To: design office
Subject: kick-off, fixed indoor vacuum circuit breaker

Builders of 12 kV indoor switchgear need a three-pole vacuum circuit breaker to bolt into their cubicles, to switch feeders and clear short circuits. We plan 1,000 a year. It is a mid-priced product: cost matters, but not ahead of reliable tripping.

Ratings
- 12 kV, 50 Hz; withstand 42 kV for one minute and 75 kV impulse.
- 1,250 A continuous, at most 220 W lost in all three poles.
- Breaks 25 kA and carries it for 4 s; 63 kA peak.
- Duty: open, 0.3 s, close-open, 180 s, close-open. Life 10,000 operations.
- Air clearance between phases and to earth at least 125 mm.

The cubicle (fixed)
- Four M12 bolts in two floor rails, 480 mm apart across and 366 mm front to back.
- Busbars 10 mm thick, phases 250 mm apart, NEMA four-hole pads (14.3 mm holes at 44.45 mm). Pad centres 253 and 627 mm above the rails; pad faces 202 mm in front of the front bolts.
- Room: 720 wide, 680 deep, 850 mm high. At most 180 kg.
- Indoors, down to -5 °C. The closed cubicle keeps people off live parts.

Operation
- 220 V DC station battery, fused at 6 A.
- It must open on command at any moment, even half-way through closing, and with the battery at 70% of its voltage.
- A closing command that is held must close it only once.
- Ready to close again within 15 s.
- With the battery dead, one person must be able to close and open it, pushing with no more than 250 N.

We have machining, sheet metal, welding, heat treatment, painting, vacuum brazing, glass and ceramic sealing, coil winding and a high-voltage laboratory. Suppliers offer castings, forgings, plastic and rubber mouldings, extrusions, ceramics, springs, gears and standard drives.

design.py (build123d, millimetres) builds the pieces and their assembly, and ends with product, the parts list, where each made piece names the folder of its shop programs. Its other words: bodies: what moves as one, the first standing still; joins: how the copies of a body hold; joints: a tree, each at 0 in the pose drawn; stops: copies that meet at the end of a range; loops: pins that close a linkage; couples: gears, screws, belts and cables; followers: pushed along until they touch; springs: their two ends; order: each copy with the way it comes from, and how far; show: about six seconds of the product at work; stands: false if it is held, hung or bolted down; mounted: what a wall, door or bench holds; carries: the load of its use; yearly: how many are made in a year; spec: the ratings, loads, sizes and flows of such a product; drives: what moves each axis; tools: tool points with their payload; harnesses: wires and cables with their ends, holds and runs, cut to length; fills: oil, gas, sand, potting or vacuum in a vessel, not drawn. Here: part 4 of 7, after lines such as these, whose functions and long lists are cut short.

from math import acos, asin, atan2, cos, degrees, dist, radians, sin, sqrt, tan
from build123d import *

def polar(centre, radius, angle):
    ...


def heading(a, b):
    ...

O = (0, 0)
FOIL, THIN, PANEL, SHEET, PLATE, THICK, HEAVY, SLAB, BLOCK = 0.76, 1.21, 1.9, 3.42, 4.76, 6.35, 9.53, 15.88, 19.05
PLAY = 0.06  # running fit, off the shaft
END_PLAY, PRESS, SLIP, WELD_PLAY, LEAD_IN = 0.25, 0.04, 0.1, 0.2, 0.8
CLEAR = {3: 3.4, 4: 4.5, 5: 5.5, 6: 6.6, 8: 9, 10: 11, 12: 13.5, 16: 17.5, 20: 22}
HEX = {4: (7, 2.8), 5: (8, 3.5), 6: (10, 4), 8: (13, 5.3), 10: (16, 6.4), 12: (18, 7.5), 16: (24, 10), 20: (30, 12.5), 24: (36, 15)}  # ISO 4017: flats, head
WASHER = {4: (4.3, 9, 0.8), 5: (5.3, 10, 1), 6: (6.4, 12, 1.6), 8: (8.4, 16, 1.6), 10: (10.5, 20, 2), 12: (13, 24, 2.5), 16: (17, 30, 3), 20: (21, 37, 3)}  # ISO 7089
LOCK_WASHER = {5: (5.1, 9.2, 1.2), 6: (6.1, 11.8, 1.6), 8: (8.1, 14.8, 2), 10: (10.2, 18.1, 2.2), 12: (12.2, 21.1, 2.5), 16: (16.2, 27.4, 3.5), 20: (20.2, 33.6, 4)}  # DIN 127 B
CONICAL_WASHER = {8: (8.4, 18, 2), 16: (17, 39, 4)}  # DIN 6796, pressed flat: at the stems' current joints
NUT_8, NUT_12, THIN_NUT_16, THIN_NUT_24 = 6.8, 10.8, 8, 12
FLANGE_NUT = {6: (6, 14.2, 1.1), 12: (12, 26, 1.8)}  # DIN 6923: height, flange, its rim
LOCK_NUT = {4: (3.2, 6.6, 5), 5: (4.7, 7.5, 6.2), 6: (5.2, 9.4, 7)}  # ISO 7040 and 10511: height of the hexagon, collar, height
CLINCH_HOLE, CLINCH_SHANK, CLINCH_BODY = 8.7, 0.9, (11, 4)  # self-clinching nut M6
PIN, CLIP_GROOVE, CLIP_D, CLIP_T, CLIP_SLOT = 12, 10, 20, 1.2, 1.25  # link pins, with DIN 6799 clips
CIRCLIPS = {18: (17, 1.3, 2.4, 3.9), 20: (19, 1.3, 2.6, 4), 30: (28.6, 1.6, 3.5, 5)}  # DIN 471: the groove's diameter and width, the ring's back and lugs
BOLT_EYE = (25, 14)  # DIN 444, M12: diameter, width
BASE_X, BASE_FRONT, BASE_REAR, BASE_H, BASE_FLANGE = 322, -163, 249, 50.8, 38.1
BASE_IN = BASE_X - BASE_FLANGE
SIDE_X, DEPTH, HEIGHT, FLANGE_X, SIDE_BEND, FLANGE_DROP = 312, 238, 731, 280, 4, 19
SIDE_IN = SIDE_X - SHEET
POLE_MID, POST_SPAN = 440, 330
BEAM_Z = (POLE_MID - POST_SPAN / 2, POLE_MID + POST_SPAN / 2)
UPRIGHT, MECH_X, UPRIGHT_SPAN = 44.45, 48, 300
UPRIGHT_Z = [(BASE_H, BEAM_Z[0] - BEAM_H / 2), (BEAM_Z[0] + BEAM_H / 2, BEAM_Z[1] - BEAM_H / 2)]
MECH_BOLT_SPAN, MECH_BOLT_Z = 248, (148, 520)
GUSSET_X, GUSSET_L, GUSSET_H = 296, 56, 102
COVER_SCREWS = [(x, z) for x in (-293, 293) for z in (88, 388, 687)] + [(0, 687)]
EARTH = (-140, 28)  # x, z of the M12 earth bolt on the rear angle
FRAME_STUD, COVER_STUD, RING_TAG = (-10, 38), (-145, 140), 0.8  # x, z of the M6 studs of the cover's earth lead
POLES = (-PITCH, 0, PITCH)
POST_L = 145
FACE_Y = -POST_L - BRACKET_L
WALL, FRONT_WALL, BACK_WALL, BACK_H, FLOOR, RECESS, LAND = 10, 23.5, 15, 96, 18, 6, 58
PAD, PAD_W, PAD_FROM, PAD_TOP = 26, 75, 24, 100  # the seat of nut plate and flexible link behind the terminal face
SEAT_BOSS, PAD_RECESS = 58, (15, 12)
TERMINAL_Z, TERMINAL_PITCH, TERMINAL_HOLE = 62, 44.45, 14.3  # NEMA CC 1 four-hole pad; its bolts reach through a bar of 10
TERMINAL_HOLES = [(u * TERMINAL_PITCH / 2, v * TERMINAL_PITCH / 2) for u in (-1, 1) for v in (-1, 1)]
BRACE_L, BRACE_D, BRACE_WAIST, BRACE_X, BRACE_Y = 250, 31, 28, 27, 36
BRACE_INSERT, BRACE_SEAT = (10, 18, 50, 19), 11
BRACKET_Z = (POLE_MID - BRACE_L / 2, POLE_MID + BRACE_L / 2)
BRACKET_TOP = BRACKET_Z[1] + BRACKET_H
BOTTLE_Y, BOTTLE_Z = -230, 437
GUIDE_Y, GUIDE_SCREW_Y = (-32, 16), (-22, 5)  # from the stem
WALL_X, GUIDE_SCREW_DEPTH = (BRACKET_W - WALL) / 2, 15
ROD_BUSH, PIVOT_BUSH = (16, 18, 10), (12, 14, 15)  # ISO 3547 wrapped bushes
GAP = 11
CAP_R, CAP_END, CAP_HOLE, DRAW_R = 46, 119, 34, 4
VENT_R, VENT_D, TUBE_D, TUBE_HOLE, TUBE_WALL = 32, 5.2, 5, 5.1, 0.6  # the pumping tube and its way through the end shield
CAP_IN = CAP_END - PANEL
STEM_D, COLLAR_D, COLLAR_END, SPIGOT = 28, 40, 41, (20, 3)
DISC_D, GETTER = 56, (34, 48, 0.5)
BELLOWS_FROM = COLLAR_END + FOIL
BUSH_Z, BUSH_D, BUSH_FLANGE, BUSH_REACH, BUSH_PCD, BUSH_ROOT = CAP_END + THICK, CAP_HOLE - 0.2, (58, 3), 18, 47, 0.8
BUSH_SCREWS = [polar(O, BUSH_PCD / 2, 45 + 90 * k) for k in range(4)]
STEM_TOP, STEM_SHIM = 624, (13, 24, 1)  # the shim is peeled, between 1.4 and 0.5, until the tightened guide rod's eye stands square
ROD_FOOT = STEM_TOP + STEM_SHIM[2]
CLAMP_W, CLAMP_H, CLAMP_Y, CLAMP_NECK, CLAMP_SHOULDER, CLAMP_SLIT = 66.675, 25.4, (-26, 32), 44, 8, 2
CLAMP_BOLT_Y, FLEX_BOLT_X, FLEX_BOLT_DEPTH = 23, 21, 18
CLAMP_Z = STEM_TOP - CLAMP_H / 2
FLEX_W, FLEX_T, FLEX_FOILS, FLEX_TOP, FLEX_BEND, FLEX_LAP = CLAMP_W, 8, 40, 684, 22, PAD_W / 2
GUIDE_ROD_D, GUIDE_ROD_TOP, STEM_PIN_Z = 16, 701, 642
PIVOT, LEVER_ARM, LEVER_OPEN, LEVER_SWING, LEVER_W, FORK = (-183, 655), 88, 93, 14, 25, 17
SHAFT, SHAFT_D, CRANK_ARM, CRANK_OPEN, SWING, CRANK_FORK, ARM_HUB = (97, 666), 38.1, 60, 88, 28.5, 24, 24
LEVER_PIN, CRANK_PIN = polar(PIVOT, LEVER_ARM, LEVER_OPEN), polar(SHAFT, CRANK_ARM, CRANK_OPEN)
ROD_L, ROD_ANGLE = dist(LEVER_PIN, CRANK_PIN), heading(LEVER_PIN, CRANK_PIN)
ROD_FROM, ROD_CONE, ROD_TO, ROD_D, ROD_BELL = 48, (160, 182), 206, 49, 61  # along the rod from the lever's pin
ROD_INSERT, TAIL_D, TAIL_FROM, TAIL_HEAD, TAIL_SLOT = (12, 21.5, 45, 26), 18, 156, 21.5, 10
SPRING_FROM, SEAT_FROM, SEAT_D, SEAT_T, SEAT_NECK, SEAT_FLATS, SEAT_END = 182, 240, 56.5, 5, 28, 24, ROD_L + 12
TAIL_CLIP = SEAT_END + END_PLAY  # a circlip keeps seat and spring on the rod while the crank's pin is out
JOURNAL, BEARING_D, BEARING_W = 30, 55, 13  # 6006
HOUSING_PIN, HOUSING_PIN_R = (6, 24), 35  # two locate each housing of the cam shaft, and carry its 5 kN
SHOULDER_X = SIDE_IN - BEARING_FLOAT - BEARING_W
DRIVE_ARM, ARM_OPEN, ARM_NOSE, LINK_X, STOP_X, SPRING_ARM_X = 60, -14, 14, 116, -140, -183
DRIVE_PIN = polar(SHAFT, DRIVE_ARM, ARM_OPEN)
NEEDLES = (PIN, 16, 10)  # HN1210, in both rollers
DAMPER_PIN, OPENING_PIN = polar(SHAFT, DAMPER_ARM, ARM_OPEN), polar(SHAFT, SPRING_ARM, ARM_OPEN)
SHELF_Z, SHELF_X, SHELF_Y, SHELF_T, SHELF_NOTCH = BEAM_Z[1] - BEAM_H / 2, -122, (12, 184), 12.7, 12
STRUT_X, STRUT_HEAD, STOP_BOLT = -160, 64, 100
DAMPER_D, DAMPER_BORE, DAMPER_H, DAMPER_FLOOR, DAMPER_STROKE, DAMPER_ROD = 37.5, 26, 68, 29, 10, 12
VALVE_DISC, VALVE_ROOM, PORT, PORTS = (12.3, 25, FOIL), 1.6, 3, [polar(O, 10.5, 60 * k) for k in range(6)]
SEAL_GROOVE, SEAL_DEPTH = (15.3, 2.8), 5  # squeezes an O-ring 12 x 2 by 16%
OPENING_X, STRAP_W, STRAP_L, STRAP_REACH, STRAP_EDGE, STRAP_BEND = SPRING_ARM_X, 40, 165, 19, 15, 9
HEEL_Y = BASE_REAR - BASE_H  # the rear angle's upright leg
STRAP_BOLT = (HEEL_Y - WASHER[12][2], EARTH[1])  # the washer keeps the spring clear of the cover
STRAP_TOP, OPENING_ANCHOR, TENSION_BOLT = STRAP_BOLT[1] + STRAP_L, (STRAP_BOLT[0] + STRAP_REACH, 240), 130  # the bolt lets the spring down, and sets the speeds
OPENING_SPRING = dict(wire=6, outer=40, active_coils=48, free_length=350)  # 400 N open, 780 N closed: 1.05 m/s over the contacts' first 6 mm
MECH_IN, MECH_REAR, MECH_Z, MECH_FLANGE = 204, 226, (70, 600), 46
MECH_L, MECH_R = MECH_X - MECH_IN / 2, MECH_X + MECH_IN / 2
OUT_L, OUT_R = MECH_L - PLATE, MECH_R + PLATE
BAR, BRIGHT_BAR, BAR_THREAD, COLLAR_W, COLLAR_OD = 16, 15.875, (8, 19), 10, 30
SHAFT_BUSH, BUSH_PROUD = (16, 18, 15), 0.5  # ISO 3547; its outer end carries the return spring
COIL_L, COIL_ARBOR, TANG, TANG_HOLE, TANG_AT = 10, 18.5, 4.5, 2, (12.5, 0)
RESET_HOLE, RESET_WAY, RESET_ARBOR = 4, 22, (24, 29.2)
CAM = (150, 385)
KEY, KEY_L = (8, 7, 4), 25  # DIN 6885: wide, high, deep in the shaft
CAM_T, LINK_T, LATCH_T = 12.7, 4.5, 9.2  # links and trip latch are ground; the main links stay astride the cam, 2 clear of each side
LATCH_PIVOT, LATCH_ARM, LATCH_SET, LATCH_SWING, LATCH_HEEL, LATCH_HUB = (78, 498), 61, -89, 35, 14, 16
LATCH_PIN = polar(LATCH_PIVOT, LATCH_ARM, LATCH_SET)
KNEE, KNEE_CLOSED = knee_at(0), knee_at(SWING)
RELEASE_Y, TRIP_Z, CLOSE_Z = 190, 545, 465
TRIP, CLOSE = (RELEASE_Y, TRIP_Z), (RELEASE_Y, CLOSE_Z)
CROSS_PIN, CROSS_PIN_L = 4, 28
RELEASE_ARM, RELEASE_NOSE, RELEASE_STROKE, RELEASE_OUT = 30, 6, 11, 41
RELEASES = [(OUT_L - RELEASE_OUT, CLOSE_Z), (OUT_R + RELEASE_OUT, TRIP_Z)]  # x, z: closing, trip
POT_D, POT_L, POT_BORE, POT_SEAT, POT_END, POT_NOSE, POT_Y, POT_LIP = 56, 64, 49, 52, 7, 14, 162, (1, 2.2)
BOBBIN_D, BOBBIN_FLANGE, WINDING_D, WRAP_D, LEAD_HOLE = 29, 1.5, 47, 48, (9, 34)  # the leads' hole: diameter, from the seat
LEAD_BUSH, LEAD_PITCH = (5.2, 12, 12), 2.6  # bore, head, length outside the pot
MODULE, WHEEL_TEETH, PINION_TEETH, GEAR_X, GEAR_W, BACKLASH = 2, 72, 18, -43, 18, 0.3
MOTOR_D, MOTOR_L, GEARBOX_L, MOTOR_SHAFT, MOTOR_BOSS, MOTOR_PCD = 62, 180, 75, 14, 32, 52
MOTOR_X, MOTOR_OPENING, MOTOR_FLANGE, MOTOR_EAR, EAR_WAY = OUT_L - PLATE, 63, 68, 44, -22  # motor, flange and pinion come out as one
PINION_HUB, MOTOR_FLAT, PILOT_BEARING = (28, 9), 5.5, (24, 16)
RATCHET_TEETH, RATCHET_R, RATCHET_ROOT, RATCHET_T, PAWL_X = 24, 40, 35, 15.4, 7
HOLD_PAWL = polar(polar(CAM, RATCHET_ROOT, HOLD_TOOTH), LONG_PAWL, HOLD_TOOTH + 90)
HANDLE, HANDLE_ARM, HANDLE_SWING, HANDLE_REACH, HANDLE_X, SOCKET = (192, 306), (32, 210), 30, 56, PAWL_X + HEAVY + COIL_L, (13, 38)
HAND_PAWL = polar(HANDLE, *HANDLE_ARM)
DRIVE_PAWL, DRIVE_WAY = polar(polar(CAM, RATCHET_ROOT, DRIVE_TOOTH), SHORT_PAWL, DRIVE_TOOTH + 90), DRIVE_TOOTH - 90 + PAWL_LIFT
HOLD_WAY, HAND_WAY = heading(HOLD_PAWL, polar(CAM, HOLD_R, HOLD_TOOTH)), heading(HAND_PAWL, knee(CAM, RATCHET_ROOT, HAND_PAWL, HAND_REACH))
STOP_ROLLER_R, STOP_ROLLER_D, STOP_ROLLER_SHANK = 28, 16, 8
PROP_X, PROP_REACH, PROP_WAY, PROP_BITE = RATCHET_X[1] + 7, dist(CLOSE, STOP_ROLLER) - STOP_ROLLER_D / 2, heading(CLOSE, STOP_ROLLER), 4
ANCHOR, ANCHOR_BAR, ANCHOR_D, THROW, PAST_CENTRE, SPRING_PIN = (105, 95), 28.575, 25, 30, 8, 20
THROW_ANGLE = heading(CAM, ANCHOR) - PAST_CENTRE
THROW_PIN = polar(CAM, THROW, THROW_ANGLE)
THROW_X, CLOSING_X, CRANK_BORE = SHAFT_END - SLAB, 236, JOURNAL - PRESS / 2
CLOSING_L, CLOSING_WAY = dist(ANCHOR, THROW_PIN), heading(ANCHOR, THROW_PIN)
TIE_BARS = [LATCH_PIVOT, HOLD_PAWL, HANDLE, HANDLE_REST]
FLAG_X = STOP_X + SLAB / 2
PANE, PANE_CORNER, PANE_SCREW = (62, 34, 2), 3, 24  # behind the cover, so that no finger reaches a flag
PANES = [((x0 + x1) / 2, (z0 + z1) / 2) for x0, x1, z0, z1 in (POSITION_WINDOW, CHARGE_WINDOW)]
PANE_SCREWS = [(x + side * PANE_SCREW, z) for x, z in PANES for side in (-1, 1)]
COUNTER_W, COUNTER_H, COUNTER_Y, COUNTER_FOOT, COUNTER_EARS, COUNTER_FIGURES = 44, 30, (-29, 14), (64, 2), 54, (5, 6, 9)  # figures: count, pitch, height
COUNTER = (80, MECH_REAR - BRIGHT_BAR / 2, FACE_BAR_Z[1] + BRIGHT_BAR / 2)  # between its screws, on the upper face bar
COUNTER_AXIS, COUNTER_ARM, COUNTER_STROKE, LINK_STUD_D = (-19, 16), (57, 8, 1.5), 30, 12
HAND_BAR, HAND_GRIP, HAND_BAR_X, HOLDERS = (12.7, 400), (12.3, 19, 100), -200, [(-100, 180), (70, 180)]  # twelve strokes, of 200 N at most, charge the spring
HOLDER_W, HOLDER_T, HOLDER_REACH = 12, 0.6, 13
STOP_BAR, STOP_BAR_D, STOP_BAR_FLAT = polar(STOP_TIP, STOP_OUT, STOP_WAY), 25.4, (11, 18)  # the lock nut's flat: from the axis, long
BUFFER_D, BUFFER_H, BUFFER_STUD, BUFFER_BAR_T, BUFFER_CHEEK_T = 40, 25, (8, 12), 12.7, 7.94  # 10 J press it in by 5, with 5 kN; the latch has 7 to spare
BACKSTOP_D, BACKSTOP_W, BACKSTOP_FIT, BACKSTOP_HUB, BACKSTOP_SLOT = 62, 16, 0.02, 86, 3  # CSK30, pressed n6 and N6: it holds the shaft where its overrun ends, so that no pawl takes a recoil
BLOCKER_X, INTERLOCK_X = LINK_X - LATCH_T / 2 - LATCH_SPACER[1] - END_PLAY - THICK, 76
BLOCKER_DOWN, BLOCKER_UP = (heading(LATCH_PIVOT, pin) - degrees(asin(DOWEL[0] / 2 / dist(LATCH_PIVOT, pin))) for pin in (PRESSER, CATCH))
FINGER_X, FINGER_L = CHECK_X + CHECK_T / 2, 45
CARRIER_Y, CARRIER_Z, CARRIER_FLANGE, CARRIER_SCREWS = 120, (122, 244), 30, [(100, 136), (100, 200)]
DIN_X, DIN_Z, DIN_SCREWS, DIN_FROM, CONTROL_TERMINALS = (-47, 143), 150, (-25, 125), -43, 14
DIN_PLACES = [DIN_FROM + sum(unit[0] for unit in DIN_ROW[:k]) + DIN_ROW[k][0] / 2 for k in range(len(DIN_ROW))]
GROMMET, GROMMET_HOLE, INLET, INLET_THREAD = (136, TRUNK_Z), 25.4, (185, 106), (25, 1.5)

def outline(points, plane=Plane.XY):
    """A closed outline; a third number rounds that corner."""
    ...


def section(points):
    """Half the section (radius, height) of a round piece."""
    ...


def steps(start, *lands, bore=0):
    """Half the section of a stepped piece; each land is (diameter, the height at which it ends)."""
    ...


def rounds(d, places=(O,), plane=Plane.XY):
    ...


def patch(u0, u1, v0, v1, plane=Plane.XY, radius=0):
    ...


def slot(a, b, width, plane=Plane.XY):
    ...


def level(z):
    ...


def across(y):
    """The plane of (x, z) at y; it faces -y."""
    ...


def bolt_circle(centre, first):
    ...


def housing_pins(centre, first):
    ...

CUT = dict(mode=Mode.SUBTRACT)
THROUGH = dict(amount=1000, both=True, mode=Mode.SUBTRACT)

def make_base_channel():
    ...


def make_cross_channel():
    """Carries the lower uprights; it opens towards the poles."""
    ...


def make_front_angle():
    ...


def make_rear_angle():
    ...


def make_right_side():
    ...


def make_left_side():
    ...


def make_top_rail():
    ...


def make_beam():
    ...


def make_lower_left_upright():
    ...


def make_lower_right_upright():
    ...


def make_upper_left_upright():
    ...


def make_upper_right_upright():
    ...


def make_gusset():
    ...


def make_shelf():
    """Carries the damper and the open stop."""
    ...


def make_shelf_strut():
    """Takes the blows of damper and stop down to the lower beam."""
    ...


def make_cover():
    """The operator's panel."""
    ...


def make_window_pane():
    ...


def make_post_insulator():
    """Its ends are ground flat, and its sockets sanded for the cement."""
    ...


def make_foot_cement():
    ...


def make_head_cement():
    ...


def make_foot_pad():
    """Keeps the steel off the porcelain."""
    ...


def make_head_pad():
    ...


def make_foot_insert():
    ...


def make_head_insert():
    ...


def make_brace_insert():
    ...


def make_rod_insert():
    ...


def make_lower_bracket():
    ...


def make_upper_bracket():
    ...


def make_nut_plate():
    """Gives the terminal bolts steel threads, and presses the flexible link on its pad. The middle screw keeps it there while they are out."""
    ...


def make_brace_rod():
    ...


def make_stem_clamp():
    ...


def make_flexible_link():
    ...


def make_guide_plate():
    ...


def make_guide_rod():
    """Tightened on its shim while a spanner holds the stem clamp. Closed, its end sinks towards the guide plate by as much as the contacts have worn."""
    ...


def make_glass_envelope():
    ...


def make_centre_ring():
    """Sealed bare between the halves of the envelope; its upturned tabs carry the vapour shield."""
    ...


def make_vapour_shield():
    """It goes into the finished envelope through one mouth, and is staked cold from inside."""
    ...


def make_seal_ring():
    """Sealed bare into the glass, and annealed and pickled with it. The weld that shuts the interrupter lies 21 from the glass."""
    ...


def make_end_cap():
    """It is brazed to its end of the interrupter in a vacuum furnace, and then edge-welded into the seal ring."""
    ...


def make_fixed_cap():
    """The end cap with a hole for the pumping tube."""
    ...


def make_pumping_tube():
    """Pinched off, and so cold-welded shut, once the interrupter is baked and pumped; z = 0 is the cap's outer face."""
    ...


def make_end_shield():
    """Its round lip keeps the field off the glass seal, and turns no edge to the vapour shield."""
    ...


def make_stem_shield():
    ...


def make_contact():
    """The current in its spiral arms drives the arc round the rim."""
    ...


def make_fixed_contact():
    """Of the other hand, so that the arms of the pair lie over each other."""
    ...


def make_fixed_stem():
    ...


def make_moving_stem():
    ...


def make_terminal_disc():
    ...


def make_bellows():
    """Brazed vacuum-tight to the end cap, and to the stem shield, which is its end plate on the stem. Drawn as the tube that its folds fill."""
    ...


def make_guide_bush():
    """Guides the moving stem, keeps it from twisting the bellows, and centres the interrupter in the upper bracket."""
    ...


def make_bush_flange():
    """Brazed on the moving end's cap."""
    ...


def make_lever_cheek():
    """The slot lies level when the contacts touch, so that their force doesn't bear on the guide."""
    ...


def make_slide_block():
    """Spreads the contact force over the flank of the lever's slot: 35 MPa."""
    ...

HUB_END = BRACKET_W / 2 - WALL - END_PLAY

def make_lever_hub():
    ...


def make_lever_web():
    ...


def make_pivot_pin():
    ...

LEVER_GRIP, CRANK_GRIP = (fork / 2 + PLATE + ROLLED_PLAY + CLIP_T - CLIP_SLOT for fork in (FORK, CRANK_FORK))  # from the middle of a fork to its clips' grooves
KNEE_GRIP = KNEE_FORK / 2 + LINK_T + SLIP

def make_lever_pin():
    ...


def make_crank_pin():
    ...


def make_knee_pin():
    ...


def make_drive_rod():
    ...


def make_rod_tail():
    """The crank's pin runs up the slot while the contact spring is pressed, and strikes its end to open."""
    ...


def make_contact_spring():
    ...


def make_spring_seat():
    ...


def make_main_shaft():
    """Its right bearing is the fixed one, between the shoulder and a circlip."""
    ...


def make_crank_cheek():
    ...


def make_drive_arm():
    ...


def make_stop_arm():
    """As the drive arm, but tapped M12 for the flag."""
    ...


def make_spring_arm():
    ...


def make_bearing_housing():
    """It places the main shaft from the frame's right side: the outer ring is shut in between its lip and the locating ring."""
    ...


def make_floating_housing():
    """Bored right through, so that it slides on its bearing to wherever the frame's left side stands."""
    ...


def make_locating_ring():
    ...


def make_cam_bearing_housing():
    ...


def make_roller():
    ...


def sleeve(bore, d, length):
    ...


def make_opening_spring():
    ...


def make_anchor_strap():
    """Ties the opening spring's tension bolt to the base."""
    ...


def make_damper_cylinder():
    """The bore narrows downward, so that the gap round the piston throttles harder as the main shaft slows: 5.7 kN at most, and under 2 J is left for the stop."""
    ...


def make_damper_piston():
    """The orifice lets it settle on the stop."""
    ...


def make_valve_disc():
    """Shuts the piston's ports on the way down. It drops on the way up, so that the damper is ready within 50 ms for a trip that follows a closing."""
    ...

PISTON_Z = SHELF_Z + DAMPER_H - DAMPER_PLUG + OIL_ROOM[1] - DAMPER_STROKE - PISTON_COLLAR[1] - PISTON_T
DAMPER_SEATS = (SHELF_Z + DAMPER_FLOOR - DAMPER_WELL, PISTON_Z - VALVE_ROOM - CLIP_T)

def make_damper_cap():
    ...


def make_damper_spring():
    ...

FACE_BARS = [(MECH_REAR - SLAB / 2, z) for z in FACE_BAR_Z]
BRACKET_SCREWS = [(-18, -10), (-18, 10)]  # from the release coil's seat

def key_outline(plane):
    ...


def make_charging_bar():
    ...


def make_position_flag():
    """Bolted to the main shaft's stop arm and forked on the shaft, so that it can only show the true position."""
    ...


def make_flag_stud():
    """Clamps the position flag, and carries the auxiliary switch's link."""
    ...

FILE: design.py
def make_counter():
    """Five drums behind a window; the origin lies under its foot, between the screws."""
    (long, thick), (count, pitch, high), (_, axis) = COUNTER_FOOT, COUNTER_FIGURES, COUNTER_AXIS
    back, face = COUNTER_Y
    with BuildPart() as part:
        extrude(outline([(back, 0), (face, 0), (face, COUNTER_H, 4), (back, COUNTER_H, 4)], Plane.YZ), COUNTER_W / 2, both=True)
        extrude(patch(-long / 2, long / 2, -7, 7, radius=3), thick)
        extrude(rounds(CLEAR[4], [(-COUNTER_EARS / 2, 0), (COUNTER_EARS / 2, 0)]), thick, **CUT)
        extrude(patch(-count * pitch / 2, count * pitch / 2, axis - high / 2, axis + high / 2, across(face)), 3, **CUT)
        for k in range(count):
            extrude(rounds(20, [(face - 11, axis)], Plane.YZ.offset((k - count / 2) * pitch + 0.5)), pitch - 1)
        extrude(rounds(4 + PLAY, [COUNTER_AXIS], Plane.YZ), COUNTER_W / 2, **CUT)
    return part.part


def make_counter_arm():
    long, wide, thick = COUNTER_ARM
    with BuildPart() as part:
        revolve(steps(COUNTER[0] - LINK_X, (4, -4), (10, 2)))
        extrude(slot(O, (long, 0), wide), thick / 2, both=True)
    return part.part


def make_bar_holder():
    """A spring tool clip; its foot lies on z = 0, and the bar along x."""
    centre, r = (0, HOLDER_REACH), HAND_BAR[0] / 2
    with BuildPart() as part:
        with BuildSketch(Plane.YZ):
            add([rounds(2 * (r + HOLDER_T), [centre]), patch(-4.5 - HOLDER_T, 4.5 + HOLDER_T, 0, HOLDER_REACH, radius=1)])
            add([rounds(2 * r, [centre]), patch(-4.5, 4.5, HOLDER_T, 2 * HOLDER_REACH, radius=0.4)], **CUT)
            for angle in (48, 132):
                add(slot(polar(centre, r + HOLDER_T / 2 + 0.01, angle), polar(centre, r + 4, angle), HOLDER_T))
        extrude(amount=HOLDER_W / 2, both=True)
        extrude(rounds(CLEAR[4]), HOLDER_T, **CUT)
    return part.part


def make_bar_grip():
    """It is stretched over the bar; the origin lies in its mouth."""
    bore, d, long = HAND_GRIP
    with BuildPart() as part:
        revolve(section([(bore / 2, 0), (d / 2, 0, 1), (d / 2, long + 3, 5), (0, long + 3), (0, long), (bore / 2, long)]))
    return part.part


def make_gland(d, flats, high, bore):
    """Its thread points to -z."""
    with BuildPart() as part:
        add(hexagon(flats, 6.5))
        with Locations((0, 0, 10)):
            add(hexagon(flats, 9))
        revolve(section([(0, -8), (d / 2, -8), (d / 2, 10), (0.47 * flats, 10), (0.47 * flats, high, 6), (0, high)]))
        extrude(rounds(bore), **THROUGH)
    return part.part


def make_grommet():
    """A push-in grommet; its cone points along z."""
    bore, hole, face = GROMMET_HOLE / 2 - 2.5, GROMMET_HOLE / 2, PLATE / 2
    with BuildPart() as part:
        revolve(section([(bore, -face - 2.5, 1), (hole + 2.5, -face - 2.5, 1.5), (hole + 2.5, -face), (hole, -face), (hole, face), (hole + 1, face), (hole - 0.5, face + 3), (bore, face + 3, 1)]))
    return part.part


def make_lead_bush():
    """It grips a coil's leads, and keeps them off the pot; z runs from the coil's axis."""
    bore, head, long = LEAD_BUSH
    with BuildPart() as part:
        revolve(steps(POT_BORE / 2, (LEAD_HOLE[0], POT_D / 2), (head, POT_D / 2 + 2), (bore + 3, POT_D / 2 + long), bore=bore))
    return part.part


def make_spring_pin(d, length):
    """ISO 8752, with its slot closed."""
    return sleeve(0.6 * d, d + PRESS, length)


def hexagon(flats, height):
    with BuildPart() as part:
        with BuildSketch():
            RegularPolygon(flats / 2, 6, major_radius=False)
        extrude(amount=height)
        revolve(section([(0.48 * flats, height), (0.6 * flats, height), (0.6 * flats, height - 0.07 * flats)]), **CUT)
    return part.part


def make_bolt(d, length):
    with BuildPart() as part:
        add(hexagon(*HEX[d]))
        extrude(rounds(d), -length)
    return part.part


def make_nut(d, height):
    with BuildPart() as part:
        add(hexagon(HEX[d][0], height))
        extrude(rounds(d), height, **CUT)
    return part.part


def make_flange_nut(d):
    height, flange, rim = FLANGE_NUT[d]
    with BuildPart() as part:
        add(make_nut(d, height))
        revolve(section([(d / 2, 0), (flange / 2, 0), (flange / 2, rim), (2 * d / 3, height / 3), (d / 2, height / 3)]))
    return part.part


def make_lock_nut(d):
    body, collar, height = LOCK_NUT[d]
    with BuildPart() as part:
        add(make_nut(d, body))
        revolve(section([(d / 2, body), (collar / 2, body), (collar / 2, height, 0.6), (d / 2, height)]))
    return part.part


def make_clinch_nut():
    with BuildPart() as part:
        revolve(steps(-CLINCH_SHANK, (CLINCH_HOLE, 0), CLINCH_BODY, bore=6))
    return part.part


def make_socket_screw(d, length, head, height, key):
    with BuildPart() as part:
        extrude(rounds(d), -length)
        if head:
            extrude(rounds(head), height)
        with BuildSketch(level(height)):
            RegularPolygon(key / 2, 6, major_radius=False)
        extrude(amount=-d / 2, **CUT)
    return part.part


def make_washer(d):
    return sleeve(*WASHER[d])


def make_lock_washer(d):
    with BuildPart() as part:
        add(sleeve(*LOCK_WASHER[d]))
        extrude(patch(0, 2 * d, -0.5, 0.5), **THROUGH)
    return part.part


def make_clip(groove, d, thickness, mouth):
    """It opens towards -y."""
    with BuildPart() as part:
        add(sleeve(groove, d, thickness))
        extrude(outline([(-mouth / 2, 0), (-mouth / 2, -groove / 2), (-mouth, -d), (mouth, -d), (mouth / 2, -groove / 2), (mouth / 2, 0)]), **THROUGH)
    return part.part


def make_circlip(d):
    groove, wide, back, lug = CIRCLIPS[d]
    inner, eye = groove / 2, 4
    with BuildPart() as part:
        with BuildSketch():
            add(rounds(groove + 1.6 * back, [(0, 0.2 * back)]))
            add(patch(-1.5 * eye, 1.5 * eye, -d, 0))
            Circle(inner + lug, mode=Mode.INTERSECT)
            Circle(inner, **CUT)
            add(patch(-eye / 2, eye / 2, -d, 0), **CUT)
            add(rounds(2, [(x, -sqrt((inner + lug - 2) ** 2 - eye**2)) for x in (-eye, eye)]), **CUT)
        extrude(amount=wide - 0.1)
    return part.part


def make_eye_bolt(length):
    """DIN 444, M12."""
    with BuildPart() as part:
        extrude(rounds(BOLT_EYE[0], plane=Plane.YZ), BOLT_EYE[1] / 2, both=True)
        fillet(part.edges().filter_by(GeomType.CIRCLE), 0.8)
        extrude(rounds(12), length)
        extrude(rounds(PIN, plane=Plane.YZ), **THROUGH)
    return part.part


def make_key():
    with BuildPart() as part:
        extrude(key_outline(Plane.YZ.offset(JOURNAL / 2 - KEY[2])), KEY[1])
    return part.part


def make_stop_roller():
    with BuildPart() as part:
        revolve(steps(-16, (6, 0), (12, 1), (STOP_ROLLER_D, 12)))
    return part.part


def backstop_race(gap):
    """Half the section of the clutch's inner ring, with its row of balls as a rib."""
    return steps(0, (42 + gap, 3), (52 + gap, 9), (42 + gap, BACKSTOP_W), bore=JOURNAL)


def make_backstop_inner_ring():
    with BuildPart() as part:
        revolve(backstop_race(0))
    return part.part


def make_backstop_outer_ring():
    with BuildPart() as part:
        add(sleeve(JOURNAL, BACKSTOP_D, BACKSTOP_W))
        revolve(backstop_race(0.6), **CUT)
    return part.part


def make_latch_buffer():
    """Polyurethane, bonded to a steel foot with a stud."""
    with BuildPart() as part:
        revolve(steps(-BUFFER_STUD[1], (BUFFER_STUD[0], 0), (BUFFER_D, BUFFER_H)))
        fillet(part.edges().sort_by(Axis.Z)[-1], 3)
    return part.part


def make_motor_case():
    with BuildPart() as part:
        revolve(steps(-MOTOR_L, (MOTOR_D - 4, -GEARBOX_L), (MOTOR_D, 0), (MOTOR_BOSS, 4)))
        fillet(part.edges().sort_by(Axis.Z)[0], 4)
        extrude(rounds(MOTOR_SHAFT + PLAY, plane=level(4)), -24, **CUT)
        extrude(rounds(5, [polar(O, MOTOR_PCD / 2, 45 + 90 * k) for k in range(4)]), -10, **CUT)
    return part.part


def make_motor_shaft():
    with BuildPart() as part:
        revolve(steps(-20, (MOTOR_SHAFT, GEAR_X + GEAR_W - MOTOR_X)))
        extrude(patch(MOTOR_FLAT, MOTOR_SHAFT, -MOTOR_SHAFT, MOTOR_SHAFT, level(GEAR_X - PINION_HUB[1] - MOTOR_X)), 40, **CUT)
    return part.part


# ---- Places
def at(x, y, z, way=(0, 0, 1), x_way=(1, 0, 0)):
    return Location(Plane((x, y, z), x_way, way))


def on_x(x, point, angle=0, side=1):
    """The piece's z along x (against it, with side -1), its x at the angle."""
    return at(x, *point, (side, 0, 0), (0, *polar(O, 1, angle)))


def on_rod(x, distance=0):
    return at(x, *polar(LEVER_PIN, distance, ROD_ANGLE), (0, *polar(O, 1, ROD_ANGLE)))


def on_strut(distance, side=1):
    """Along the closing spring, from the anchor bar."""
    return at(CLOSING_X, *polar(ANCHOR, distance, CLOSING_WAY), (0, *polar(O, side, CLOSING_WAY)))


def along(x, point, angle):
    """The piece's z at the angle, and its y parallel to the shafts."""
    return at(x, *point, (0, *polar(O, 1, angle)), (0, *polar(O, 1, angle - 90)))


def bottle_ends(height, facing=1):
    """The lower and the upper end of each interrupter, the piece's z pointing outward (inward, with facing -1)."""
    return [at(x, BOTTLE_Y, BOTTLE_Z + end * height, (0, 0, end * facing)) for x in POLES for end in SIDES]


def placed(piece, places):
    return [place * piece for place in places]


SIDES = (-1, 1)
UP, DOWN, FRONT, REAR, LEFT, RIGHT = (0, 0, 1), (0, 0, -1), (0, -1, 0), (0, 1, 0), (-1, 0, 0), (1, 0, 0)
POSTS = [(x, z) for x in POLES for z in BEAM_Z]
TERMINALS = [(x, z + end * TERMINAL_Z) for x in POLES for end, z in zip(SIDES, BRACKET_Z)]
TERMINAL_BOLTS = [(x + u, z + v) for x, z in TERMINALS for u, v in TERMINAL_HOLES]
BRACES = [(x + side * BRACE_X, FACE_Y + BRACE_Y) for x in POLES for side in SIDES]

GUIDE_SCREWS = [(x + side * WALL_X, BOTTLE_Y + y) for x in POLES for side in SIDES for y in GUIDE_SCREW_Y]
FLEX_BOLTS = [x + side * FLEX_BOLT_X for x in POLES for side in SIDES]
FLEX_Y = (FACE_Y + PAD + FLEX_T, BOTTLE_Y + CLAMP_Y[0] - FLEX_T)
STEM_PIN = (BOTTLE_Y, STEM_PIN_Z)
LEVER_PINS = [(x, p) for x in POLES for p in (STEM_PIN, LEVER_PIN)] + [(SPRING_ARM_X, DAMPER_PIN), (LINK_X, DRIVE_PIN), (SPRING_ARM_X, OPENING_PIN)]
CRANK_PINS = [(x, CRANK_PIN) for x in POLES]
KNEE_PINS = [(LINK_X, KNEE), (LINK_X, LATCH_PIN)]
CLIPS = [(x + side * grip, p, 0, side) for pins, grip in ((LEVER_PINS, LEVER_GRIP), (CRANK_PINS, CRANK_GRIP), (KNEE_PINS, KNEE_GRIP)) for x, p in pins for side in SIDES]
BEARINGS = [(-SHOULDER_X, SHAFT, 30, -1), (SHOULDER_X, SHAFT, 30, 1), (OUT_L, CAM, 90, -1), (OUT_R, CAM, 90, 1)]
HOUSING_BOLTS = [(x, p, side) for x, centre, first, side in ((-SIDE_X, SHAFT, 30, -1), (SIDE_X, SHAFT, 30, 1), (MECH_L, CAM, 90, 1), (MECH_R, CAM, 90, -1)) for p in bolt_circle(centre, first)]
MECH_BOLTS = [(MECH_X + side * MECH_BOLT_SPAN / 2, z) for side in SIDES for z in MECH_BOLT_Z]
COILS = [(x, POT_Y, z + RELEASE_ARM) for x, z in RELEASES]
BUTTONS = [(x, MECH_REAR + PANEL, z - RELEASE_ARM) for x, z in RELEASES]
LATCH_L, HANDLE_R = LINK_X - LATCH_T / 2, HANDLE_X + BLOCK
RIGHT_HANDED = {  # the bodies left and right of each return spring, and its place
    ("charging wheel", "drive pawl"): (GEAR_X + GEAR_W, DRIVE_PAWL, DRIVE_WAY),
    ("charging lever", "frame"): (HANDLE_R, HANDLE, 90),
    ("closing shaft", "frame"): (OUT_L - COIL_L, CLOSE, 0),
}
LEFT_HANDED = {
    ("holding pawl", "frame"): (PAWL_X + HEAVY, HOLD_PAWL, HOLD_WAY),
    ("hand pawl", "charging lever"): (PAWL_X + HEAVY, HAND_PAWL, HAND_WAY),
    ("frame", "trip shaft"): (OUT_R, TRIP, 0),
    ("frame", "blocker"): (BLOCKER_X - COIL_L, LATCH_PIVOT, BLOCKER_DOWN),
}
RESET = (LATCH_L + LATCH_T, LATCH_PIVOT, RESET_WAY)
COLLARS = [(PAWL_X - END_PLAY - COLLAR_W, HOLD_PAWL, HOLD_WAY), (HANDLE_X, HOLD_PAWL, HOLD_WAY),
           (HANDLE_X - END_PLAY - COLLAR_W, HANDLE, 180), (HANDLE_R + COIL_L, HANDLE, 90),
           (OUT_L - COIL_L - COLLAR_W, CLOSE, 0), (OUT_R + COIL_L, CLOSE, 180),
           (MECH_R - BUSH_PROUD - END_PLAY - COLLAR_W, TRIP, 180), (OUT_R + COIL_L, TRIP, 0), (BLOCKER_X - COIL_L - COLLAR_W, LATCH_PIVOT, BLOCKER_DOWN)]
CROSS_PINS = [(x, (RELEASE_Y, z), 0) for x, z in RELEASES] + [(PROP_X, CLOSE, 0), (INTERLOCK_X, CLOSE, 0), (THROW_X + SLAB / 2, THROW_PIN, THROW_ANGLE)]
PLATES = [(MECH_L, -1), (MECH_R, 1)]
BAR_BOLTS = [(OUT_L, p, -1) for p in TIE_BARS + FACE_BARS + [STOP_BAR, ANCHOR]] + [(OUT_R, p, 1) for p in TIE_BARS + FACE_BARS + [STOP_BAR]]
BRACKET_BOLTS = [(x, (y + u, z + v), side) for (x, side), (_, y, z) in zip(PLATES, COILS) for u, v in BRACKET_SCREWS]
STUDS = [(FRAME_STUD[0], HEEL_Y + PLATE, FRAME_STUD[1], 1, PLATE), (COVER_STUD[0], DEPTH, COVER_STUD[1], -1, PANEL)]  # the nut's seat, its way along y, the wall
ON_RAIL = [at(x, CARRIER_Y + 2, DIN_Z, REAR) for x in DIN_PLACES]
DAMPER = (SPRING_ARM_X, DAMPER_PIN[0])
STOWED = (DEPTH + PANEL + HOLDER_REACH, HOLDERS[0][1])
CHECK_PLACE = (FINGER_X, RELEASE_Y - CROSS_PIN / 2, CLOSE_Z + RELEASE_ARM)
LEADS = [(x, y - LEAD_HOLE[1], z) for x, y, z in COILS]
OPENING_WAY = heading(OPENING_ANCHOR, OPENING_PIN)
HOOK_R = OPENING_SPRING["outer"] / 2 - OPENING_SPRING["wire"]
HOOK_SAG = HOOK_R - sqrt(HOOK_R**2 - (BOLT_EYE[1] / 2) ** 2)  # the lower hook bears on both edges of the bolt's eye
OPENING_ENDS = [polar(pin, (PIN + side * OPENING_SPRING["wire"]) / 2 - sag, OPENING_WAY) for side, pin, sag in ((-1, OPENING_ANCHOR, HOOK_SAG), (1, OPENING_PIN, 0))]
BRACE_ENDS = [(x, y, z, end) for x, y in BRACES for end, z in zip(SIDES, BRACKET_Z)]

if __name__ == "__main__":
    assembly = Compound(children=[
        *placed(make_base_channel(), [at(s * BASE_IN, (BASE_FRONT + BASE_REAR) / 2, 0, UP, (s, 0, 0)) for s in SIDES]),  # Base channel
        at(0, BASE_FRONT + BASE_H, 0) * make_front_angle(),  # Front angle-1
        at(0, BASE_H, 0, UP, FRONT) * make_cross_channel(),  # Cross channel-1
        at(0, HEEL_Y, 0, UP, LEFT) * make_rear_angle(),  # Rear angle-1
        at(-SIDE_X, 0, 0) * make_left_side(),  # Left side-1
        at(SIDE_X, 0, 0) * make_right_side(),  # Right side-1
        at(0, DEPTH, HEIGHT) * make_top_rail(),  # Top rail-1
        *placed(make_beam(), [at(0, 0, z) for z in BEAM_Z]),  # Beam
        at(MECH_X - UPRIGHT_SPAN / 2, UPRIGHT, UPRIGHT_Z[0][0]) * make_lower_left_upright(),  # Lower left upright-1
        at(MECH_X + UPRIGHT_SPAN / 2, UPRIGHT, UPRIGHT_Z[0][0]) * make_lower_right_upright(),  # Lower right upright-1
        at(MECH_X - UPRIGHT_SPAN / 2, UPRIGHT, UPRIGHT_Z[1][0]) * make_upper_left_upright(),  # Upper left upright-1
        at(MECH_X + UPRIGHT_SPAN / 2, UPRIGHT, UPRIGHT_Z[1][0]) * make_upper_right_upright(),  # Upper right upright-1
        *placed(make_gusset(), [on_x(s * GUSSET_X, (0, BASE_H)) for s in SIDES]),  # Gusset
        at(0, 0, SHELF_Z) * make_shelf(),  # Shelf-1
        on_x(STRUT_X, (0, UPRIGHT_Z[1][0])) * make_shelf_strut(),  # Shelf strut-1
        at(0, DEPTH + PANEL, 0) * make_cover(),  # Cover-1
        *placed(make_clinch_nut(), [at(x, DEPTH - SHEET, z, FRONT) for x, z in COVER_SCREWS]),  # Cover nut
        *placed(make_lock_washer(6), [at(x, DEPTH + PANEL, z, REAR) for x, z in COVER_SCREWS]),  # Cover lock washer
        *placed(make_bolt(6, 12), [at(x, DEPTH + PANEL + LOCK_WASHER[6][2], z, REAR) for x, z in COVER_SCREWS]),  # Cover screw
        *placed(make_window_pane(), [at(x, DEPTH, z, FRONT) for x, z in PANES]),  # Window pane
        *placed(make_socket_screw(4, 10, 7, 4, 3), [at(x, DEPTH + PANEL, z, REAR) for x, z in PANE_SCREWS]),  # Pane screw
        *placed(make_washer(4), [at(x, DEPTH - PANE[2], z, FRONT) for x, z in PANE_SCREWS]),  # Pane washer
        *placed(make_lock_nut(4), [at(x, DEPTH - PANE[2] - WASHER[4][2], z, FRONT) for x, z in PANE_SCREWS]),  # Pane nut
        *placed(make_bar_holder(), [at(x, DEPTH + PANEL, z, REAR) for x, z in HOLDERS]),  # Bar holder
        *placed(make_socket_screw(4, 10, 7, 4, 3), [at(x, DEPTH + PANEL + HOLDER_T, z, REAR) for x, z in HOLDERS]),  # Holder screw
        *placed(make_lock_nut(4), [at(x, DEPTH, z, FRONT) for x, z in HOLDERS]),  # Holder nut
        on_x(HAND_BAR_X, STOWED) * make_charging_bar(),  # Charging bar-1
        on_x(HAND_BAR_X + HAND_BAR[1] - HAND_GRIP[2], STOWED) * make_bar_grip(),  # Bar grip-1
        at(EARTH[0], HEEL_Y, EARTH[1], FRONT) * make_bolt(12, 35),  # Earth bolt-1
        at(EARTH[0], HEEL_Y + PLATE, EARTH[1], REAR) * make_nut(12, NUT_12),  # Earth nut-1
        *placed(make_bolt(6, 20), [at(x, y - s * wall, z, (0, -s, 0)) for x, y, z, s, wall in STUDS]),  # Earth stud
        *placed(make_flange_nut(6), [at(x, y, z, (0, s, 0)) for x, y, z, s, _ in STUDS]),  # Stud nut
        *placed(make_lock_nut(6), [at(x, y + s * (FLANGE_NUT[6][0] + RING_TAG), z, (0, s, 0)) for x, y, z, s, _ in STUDS]),  # Tag nut

        *placed(make_post_insulator(), [at(x, 0, z, FRONT) for x, z in POSTS]),  # Post insulator
        *placed(make_foot_insert(), [at(x, 0, z, FRONT) for x, z in POSTS]),  # Foot insert
        *placed(make_head_insert(), [at(x, -POST_L, z, REAR) for x, z in POSTS]),  # Head insert
        *placed(make_foot_cement(), [at(x, 0, z, FRONT) for x, z in POSTS]),  # Foot cement
        *placed(make_head_cement(), [at(x, -POST_L, z, REAR) for x, z in POSTS]),  # Head cement
        *placed(make_foot_pad(), [at(x, 0, z, FRONT) for x, z in POSTS]),  # Foot pad
        *placed(make_head_pad(), [at(x, -POST_L, z, REAR) for x, z in POSTS]),  # Head pad
        *placed(make_washer(20), [at(x, PLATE, z, REAR) for x, z in POSTS]),  # Foot washer
        *placed(make_lock_washer(20), [at(x, PLATE + WASHER[20][2], z, REAR) for x, z in POSTS]),  # Foot lock washer
        *placed(make_bolt(20, 35), [at(x, PLATE + WASHER[20][2] + LOCK_WASHER[20][2], z, REAR) for x, z in POSTS]),  # Foot bolt
        *placed(make_washer(16), [at(x, -POST_L - BACK_WALL, z, FRONT) for x, z in POSTS]),  # Head washer
        *placed(make_lock_washer(16), [at(x, -POST_L - BACK_WALL - WASHER[16][2], z, FRONT) for x, z in POSTS]),  # Head lock washer
        *placed(make_bolt(16, 40), [at(x, -POST_L - BACK_WALL - WASHER[16][2] - LOCK_WASHER[16][2], z, FRONT) for x, z in POSTS]),  # Head bolt
        *placed(make_lower_bracket(), [at(x, FACE_Y, BRACKET_Z[0], DOWN, LEFT) for x in POLES]),  # Lower bracket
        *placed(make_upper_bracket(), [at(x, FACE_Y, BRACKET_Z[1]) for x in POLES]),  # Upper bracket
        *placed(make_washer(12), [at(x, FACE_Y, z, FRONT) for x, z in TERMINAL_BOLTS]),  # Terminal washer
        *placed(make_lock_washer(12), [at(x, FACE_Y - WASHER[12][2], z, FRONT) for x, z in TERMINAL_BOLTS]),  # Terminal lock washer
        *placed(make_bolt(12, 55), [at(x, FACE_Y - WASHER[12][2] - LOCK_WASHER[12][2], z, FRONT) for x, z in TERMINAL_BOLTS if z < POLE_MID]),  # Lower terminal bolt
        *placed(make_bolt(12, 65), [at(x, FACE_Y - WASHER[12][2] - LOCK_WASHER[12][2], z, FRONT) for x, z in TERMINAL_BOLTS if z > POLE_MID]),  # Upper terminal bolt
        *placed(make_brace_rod(), [at(x, y, POLE_MID) for x, y in BRACES]),  # Brace rod
        *placed(make_brace_insert(), [at(x, y, z, (0, 0, -end)) for x, y, z, end in BRACE_ENDS]),  # Brace insert
        *placed(make_lock_washer(10), [at(x, y, z + end * BRACE_SEAT, (0, 0, end)) for x, y, z, end in BRACE_ENDS]),  # Brace lock washer
        *placed(make_socket_screw(10, 30, 16, 10, 8), [at(x, y, z + end * (BRACE_SEAT + LOCK_WASHER[10][2]), (0, 0, end)) for x, y, z, end in BRACE_ENDS]),  # Brace screw
        *placed(sleeve(*CONICAL_WASHER[16]), [at(x, BOTTLE_Y, BRACKET_Z[0] - FLOOR, DOWN) for x in POLES]),  # Stem washer
        *placed(make_bolt(16, 50), [at(x, BOTTLE_Y, BRACKET_Z[0] - FLOOR - CONICAL_WASHER[16][2], DOWN) for x in POLES]),  # Stem bolt
        *placed(make_stem_clamp(), [at(x, BOTTLE_Y, CLAMP_Z) for x in POLES]),  # Stem clamp
        *placed(sleeve(*CONICAL_WASHER[8]), [on_x(x + CLAMP_NECK / 2, (BOTTLE_Y + CLAMP_BOLT_Y, CLAMP_Z)) for x in POLES]),  # Clamp washer
        *placed(make_bolt(8, 45), [on_x(x + CLAMP_NECK / 2 + CONICAL_WASHER[8][2], (BOTTLE_Y + CLAMP_BOLT_Y, CLAMP_Z)) for x in POLES]),  # Clamp bolt
        *placed(make_flexible_link(), [at(x, FACE_Y + PAD, BRACKET_Z[1] + TERMINAL_Z) for x in POLES]),  # Flexible link
        *placed(sleeve(*CONICAL_WASHER[8]), [at(x, FLEX_Y[1], CLAMP_Z, FRONT) for x in FLEX_BOLTS]),  # Link washer
        *placed(make_bolt(8, 25), [at(x, FLEX_Y[1] - CONICAL_WASHER[8][2], CLAMP_Z, FRONT) for x in FLEX_BOLTS]),  # Link bolt
        *placed(make_nut_plate(), [at(x, FACE_Y + PAD + FLEX_T * (z > POLE_MID), z, REAR) for x, z in TERMINALS]),  # Nut plate
        *placed(make_socket_screw(8, 35, 13, 8, 6), [at(x, FACE_Y + PAD_RECESS[1], z, FRONT) for x, z in TERMINALS]),  # Pad screw
        *placed(sleeve(*STEM_SHIM), [at(x, BOTTLE_Y, STEM_TOP) for x in POLES]),  # Stem shim
        *placed(make_guide_rod(), [at(x, BOTTLE_Y, ROD_FOOT) for x in POLES]),  # Guide rod
        *placed(make_guide_plate(), [at(x, BOTTLE_Y, BRACKET_TOP) for x in POLES]),  # Guide plate
        *placed(sleeve(*ROD_BUSH), [at(x, BOTTLE_Y, BRACKET_TOP + THICK, DOWN) for x in POLES]),  # Rod bush
        *placed(make_lock_washer(5), [at(x, y, BRACKET_TOP + THICK) for x, y in GUIDE_SCREWS]),  # Guide washer
        *placed(make_bolt(5, 20), [at(x, y, BRACKET_TOP + THICK + LOCK_WASHER[5][2]) for x, y in GUIDE_SCREWS]),  # Guide screw

        *placed(make_glass_envelope(), bottle_ends(0)),  # Glass envelope
        *placed(make_centre_ring(), bottle_ends(0)[1::2]),  # Centre ring
        *placed(make_seal_ring(), bottle_ends(0)),  # Seal ring
        *placed(make_vapour_shield(), bottle_ends(0)[1::2]),  # Vapour shield
        *placed(make_end_cap(), bottle_ends(CAP_END, -1)[1::2]),  # End cap
        *placed(make_fixed_cap(), bottle_ends(CAP_END, -1)[::2]),  # Fixed cap
        *placed(make_pumping_tube(), [at(x, BOTTLE_Y + VENT_R, BOTTLE_Z - CAP_END, DOWN) for x in POLES]),  # Pumping tube
        *placed(make_end_shield(), bottle_ends(CAP_IN, -1)),  # End shield
        *placed(make_stem_shield(), bottle_ends(COLLAR_END)),  # Stem shield
        *placed(sleeve(*GETTER), bottle_ends(BELLOWS_FROM)[::2]),  # Getter
        *placed(make_contact(), bottle_ends(GAP / 2)[1::2]),  # Contact
        *placed(make_fixed_contact(), bottle_ends(GAP / 2)[::2]),  # Fixed contact
        *placed(make_fixed_stem(), bottle_ends(0)[::2]),  # Fixed stem
        *placed(make_terminal_disc(), bottle_ends(0)[::2]),  # Terminal disc
        *placed(make_moving_stem(), bottle_ends(0)[1::2]),  # Moving stem
        *placed(make_bellows(), bottle_ends(BELLOWS_FROM)[1::2]),  # Bellows
        *placed(make_bush_flange(), bottle_ends(CAP_END)[1::2]),  # Bush flange
        *placed(make_guide_bush(), bottle_ends(BUSH_Z)[1::2]),  # Guide bush
        *placed(make_socket_screw(4, 8, 7, 4, 3), [at(x + u, BOTTLE_Y + v, BOTTLE_Z + BUSH_Z + BUSH_FLANGE[1]) for x in POLES for u, v in BUSH_SCREWS]),  # Bush screw

        *placed(make_lever_cheek(), [on_x(x + s * (FORK + PLATE) / 2, PIVOT) for x in POLES for s in SIDES]),  # Lever cheek
        *placed(make_slide_block(), [on_x(x + s * FORK / 2, STEM_PIN, -LEVER_SWING, s) for x in POLES for s in SIDES]),  # Slide block
        *placed(make_lever_hub(), [on_x(x, PIVOT) for x in POLES]),  # Lever hub
        *placed(make_lever_web(), [on_x(x, PIVOT, LEVER_OPEN) for x in POLES]),  # Lever web
        *placed(sleeve(*PIVOT_BUSH), [on_x(x + s * (HUB_END - 0.5), PIVOT, 0, -s) for x in POLES for s in SIDES]),  # Pivot bush
        *placed(make_pivot_pin(), [on_x(x, PIVOT) for x in POLES]),  # Pivot pin
        *placed(make_bolt(5, 20), [at(x + s * WALL_X, PIVOT[0], PIVOT[1] + (PIN - PLAY) / 2 + 20) for x in POLES for s in SIDES]),  # Pivot screw
        *placed(make_eye_bolt(70), [on_rod(x) for x in POLES]),  # Eye bolt
        *placed(make_flange_nut(12), [on_rod(x, ROD_FROM) * Rot(180, 0, 0) for x in POLES]),  # Rod nut
        *placed(make_rod_insert(), [on_rod(x, ROD_FROM) for x in POLES]),  # Rod insert
        *placed(make_drive_rod(), [on_rod(x) for x in POLES]),  # Drive rod
        *placed(make_rod_tail(), [on_rod(x) for x in POLES]),  # Rod tail
        *placed(make_contact_spring(), [on_rod(x, SPRING_FROM) for x in POLES]),  # Contact spring
        *placed(make_spring_seat(), [on_rod(x) for x in POLES]),  # Spring seat
        *placed(make_circlip(TAIL_D), [on_rod(x, TAIL_CLIP) for x in POLES]),  # Tail circlip
        *placed(make_lever_pin(), [on_x(*p) for p in LEVER_PINS]),  # Lever pin
        *placed(make_crank_pin(), [on_x(*p) for p in CRANK_PINS]),  # Crank pin
        *placed(make_knee_pin(), [on_x(*p) for p in KNEE_PINS]),  # Knee pin
        *placed(make_clip(CLIP_GROOVE, CLIP_D, CLIP_T, 8.3), [on_x(x, p, 90 - 90 * side, side) for x, p, _, side in CLIPS]),  # Pin clip
        on_x(0, SHAFT) * make_main_shaft(),  # Main shaft-1
        *placed(make_crank_cheek(), [on_x(x + s * (CRANK_FORK + PLATE) / 2, SHAFT, CRANK_OPEN) for x in POLES for s in SIDES]),  # Crank cheek
        on_x(STOP_X, SHAFT, ARM_OPEN) * make_stop_arm(),  # Stop arm-1
        on_x(LINK_X, SHAFT, ARM_OPEN) * make_drive_arm(),  # Drive arm-1
        *placed(make_spring_arm(), [on_x(SPRING_ARM_X + s * (FORK + PLATE) / 2, SHAFT, ARM_OPEN) for s in SIDES]),  # Spring arm
        on_x(-SIDE_IN, SHAFT, 30) * make_floating_housing(),  # Floating housing-1
        on_x(SIDE_IN, SHAFT, 30, -1) * make_bearing_housing(),  # Main bearing housing-1
        on_x(SHOULDER_X + BEARING_W, SHAFT) * make_locating_ring(),  # Locating ring-1
        on_x(SHOULDER_X + BEARING_W, SHAFT) * make_circlip(JOURNAL),  # Bearing circlip-1
        *placed(make_cam_bearing_housing(), [on_x(*p) for p in BEARINGS[2:]]),  # Cam bearing housing
        *placed(make_spring_pin(*HOUSING_PIN), [on_x(x, p, 0, s) for x, s in PLATES for p in housing_pins(CAM, 90)]),  # Housing pin
        *placed(sleeve(38.6, BEARING_D, BEARING_W), [on_x(*p) for p in BEARINGS]),  # Bearing outer ring
        *placed(sleeve(JOURNAL, 38, BEARING_W), [on_x(*p) for p in BEARINGS]),  # Bearing inner ring
        *placed(make_washer(10), [on_x(x, p, 0, s) for x, p, s in HOUSING_BOLTS[:6]]),  # Housing washer
        *placed(make_lock_washer(10), [on_x(x + s * WASHER[10][2] * (abs(x) == SIDE_X), p, 0, s) for x, p, s in HOUSING_BOLTS]),  # Housing lock washer
        *placed(make_bolt(10, 25), [on_x(x + s * (WASHER[10][2] * (abs(x) == SIDE_X) + LOCK_WASHER[10][2]), p, 0, s) for x, p, s in HOUSING_BOLTS]),  # Housing bolt
        *placed(make_roller(), [on_x(x - SLAB / 2, p) for x, p in ((SPRING_ARM_X, DAMPER_PIN), (LINK_X, KNEE))]),  # Roller
        *placed(sleeve(*NEEDLES), [on_x(x - NEEDLES[2] / 2, p) for x, p in ((SPRING_ARM_X, DAMPER_PIN), (LINK_X, KNEE))]),  # Roller bearing

        at(OPENING_X, STRAP_BOLT[0] - THICK, STRAP_BOLT[1], REAR, UP) * make_anchor_strap(),  # Anchor strap-1
        at(OPENING_X, STRAP_BOLT[0] - THICK, STRAP_BOLT[1], FRONT) * make_bolt(12, 30),  # Strap bolt-1
        at(OPENING_X, *STRAP_BOLT, REAR) * make_washer(12),  # Strap washer-1
        at(OPENING_X, HEEL_Y + PLATE, STRAP_BOLT[1], REAR) * make_lock_washer(12),  # Strap lock washer-1
        at(OPENING_X, HEEL_Y + PLATE + LOCK_WASHER[12][2], STRAP_BOLT[1], REAR) * make_nut(12, NUT_12),  # Strap nut-1
        at(OPENING_X, *OPENING_ANCHOR, DOWN, REAR) * make_eye_bolt(TENSION_BOLT),  # Tension bolt-1
        *placed(make_nut(12, NUT_12), [at(OPENING_X, OPENING_ANCHOR[0], z, way) for z, way in ((STRAP_TOP, UP), (STRAP_TOP - THICK, DOWN))]),  # Tension nut
        along(OPENING_X, OPENING_ENDS[0], OPENING_WAY) * make_opening_spring(),  # Opening spring-1
        at(STOP_X, DRIVE_PIN[0], DRIVE_PIN[1] - ARM_NOSE - STOP_BOLT, DOWN) * make_bolt(12, STOP_BOLT),  # Stop bolt-1
        at(STOP_X, DRIVE_PIN[0], SHELF_Z, UP, REAR) * make_nut(12, NUT_12),  # Stop nut-1
        on_x(FLAG_X, SHAFT, ARM_OPEN) * make_position_flag(),  # Position flag-1
        on_x(FLAG_X + PANEL, DRIVE_PIN) * make_flag_stud(),  # Flag stud-1
        at(*DAMPER, SHELF_Z) * make_damper_cylinder(),  # Damper cylinder-1
        at(*DAMPER, DAMPER_SEATS[0]) * make_damper_spring(),  # Damper spring-1
        at(*DAMPER, PISTON_Z) * make_damper_piston(),  # Damper piston-1
        at(*DAMPER, PISTON_Z - VALVE_ROOM) * make_valve_disc(),  # Valve disc-1
        at(*DAMPER, DAMPER_SEATS[1]) * make_clip(CLIP_GROOVE, CLIP_D, CLIP_T, 8.3),  # Valve clip-1
        at(*DAMPER, SHELF_Z + DAMPER_H) * make_damper_cap(),  # Damper cap-1
        at(*DAMPER, SHELF_Z + DAMPER_H - SEAL_DEPTH) * Torus(DAMPER_ROD / 2 + 1, 1),  # Damper seal-1
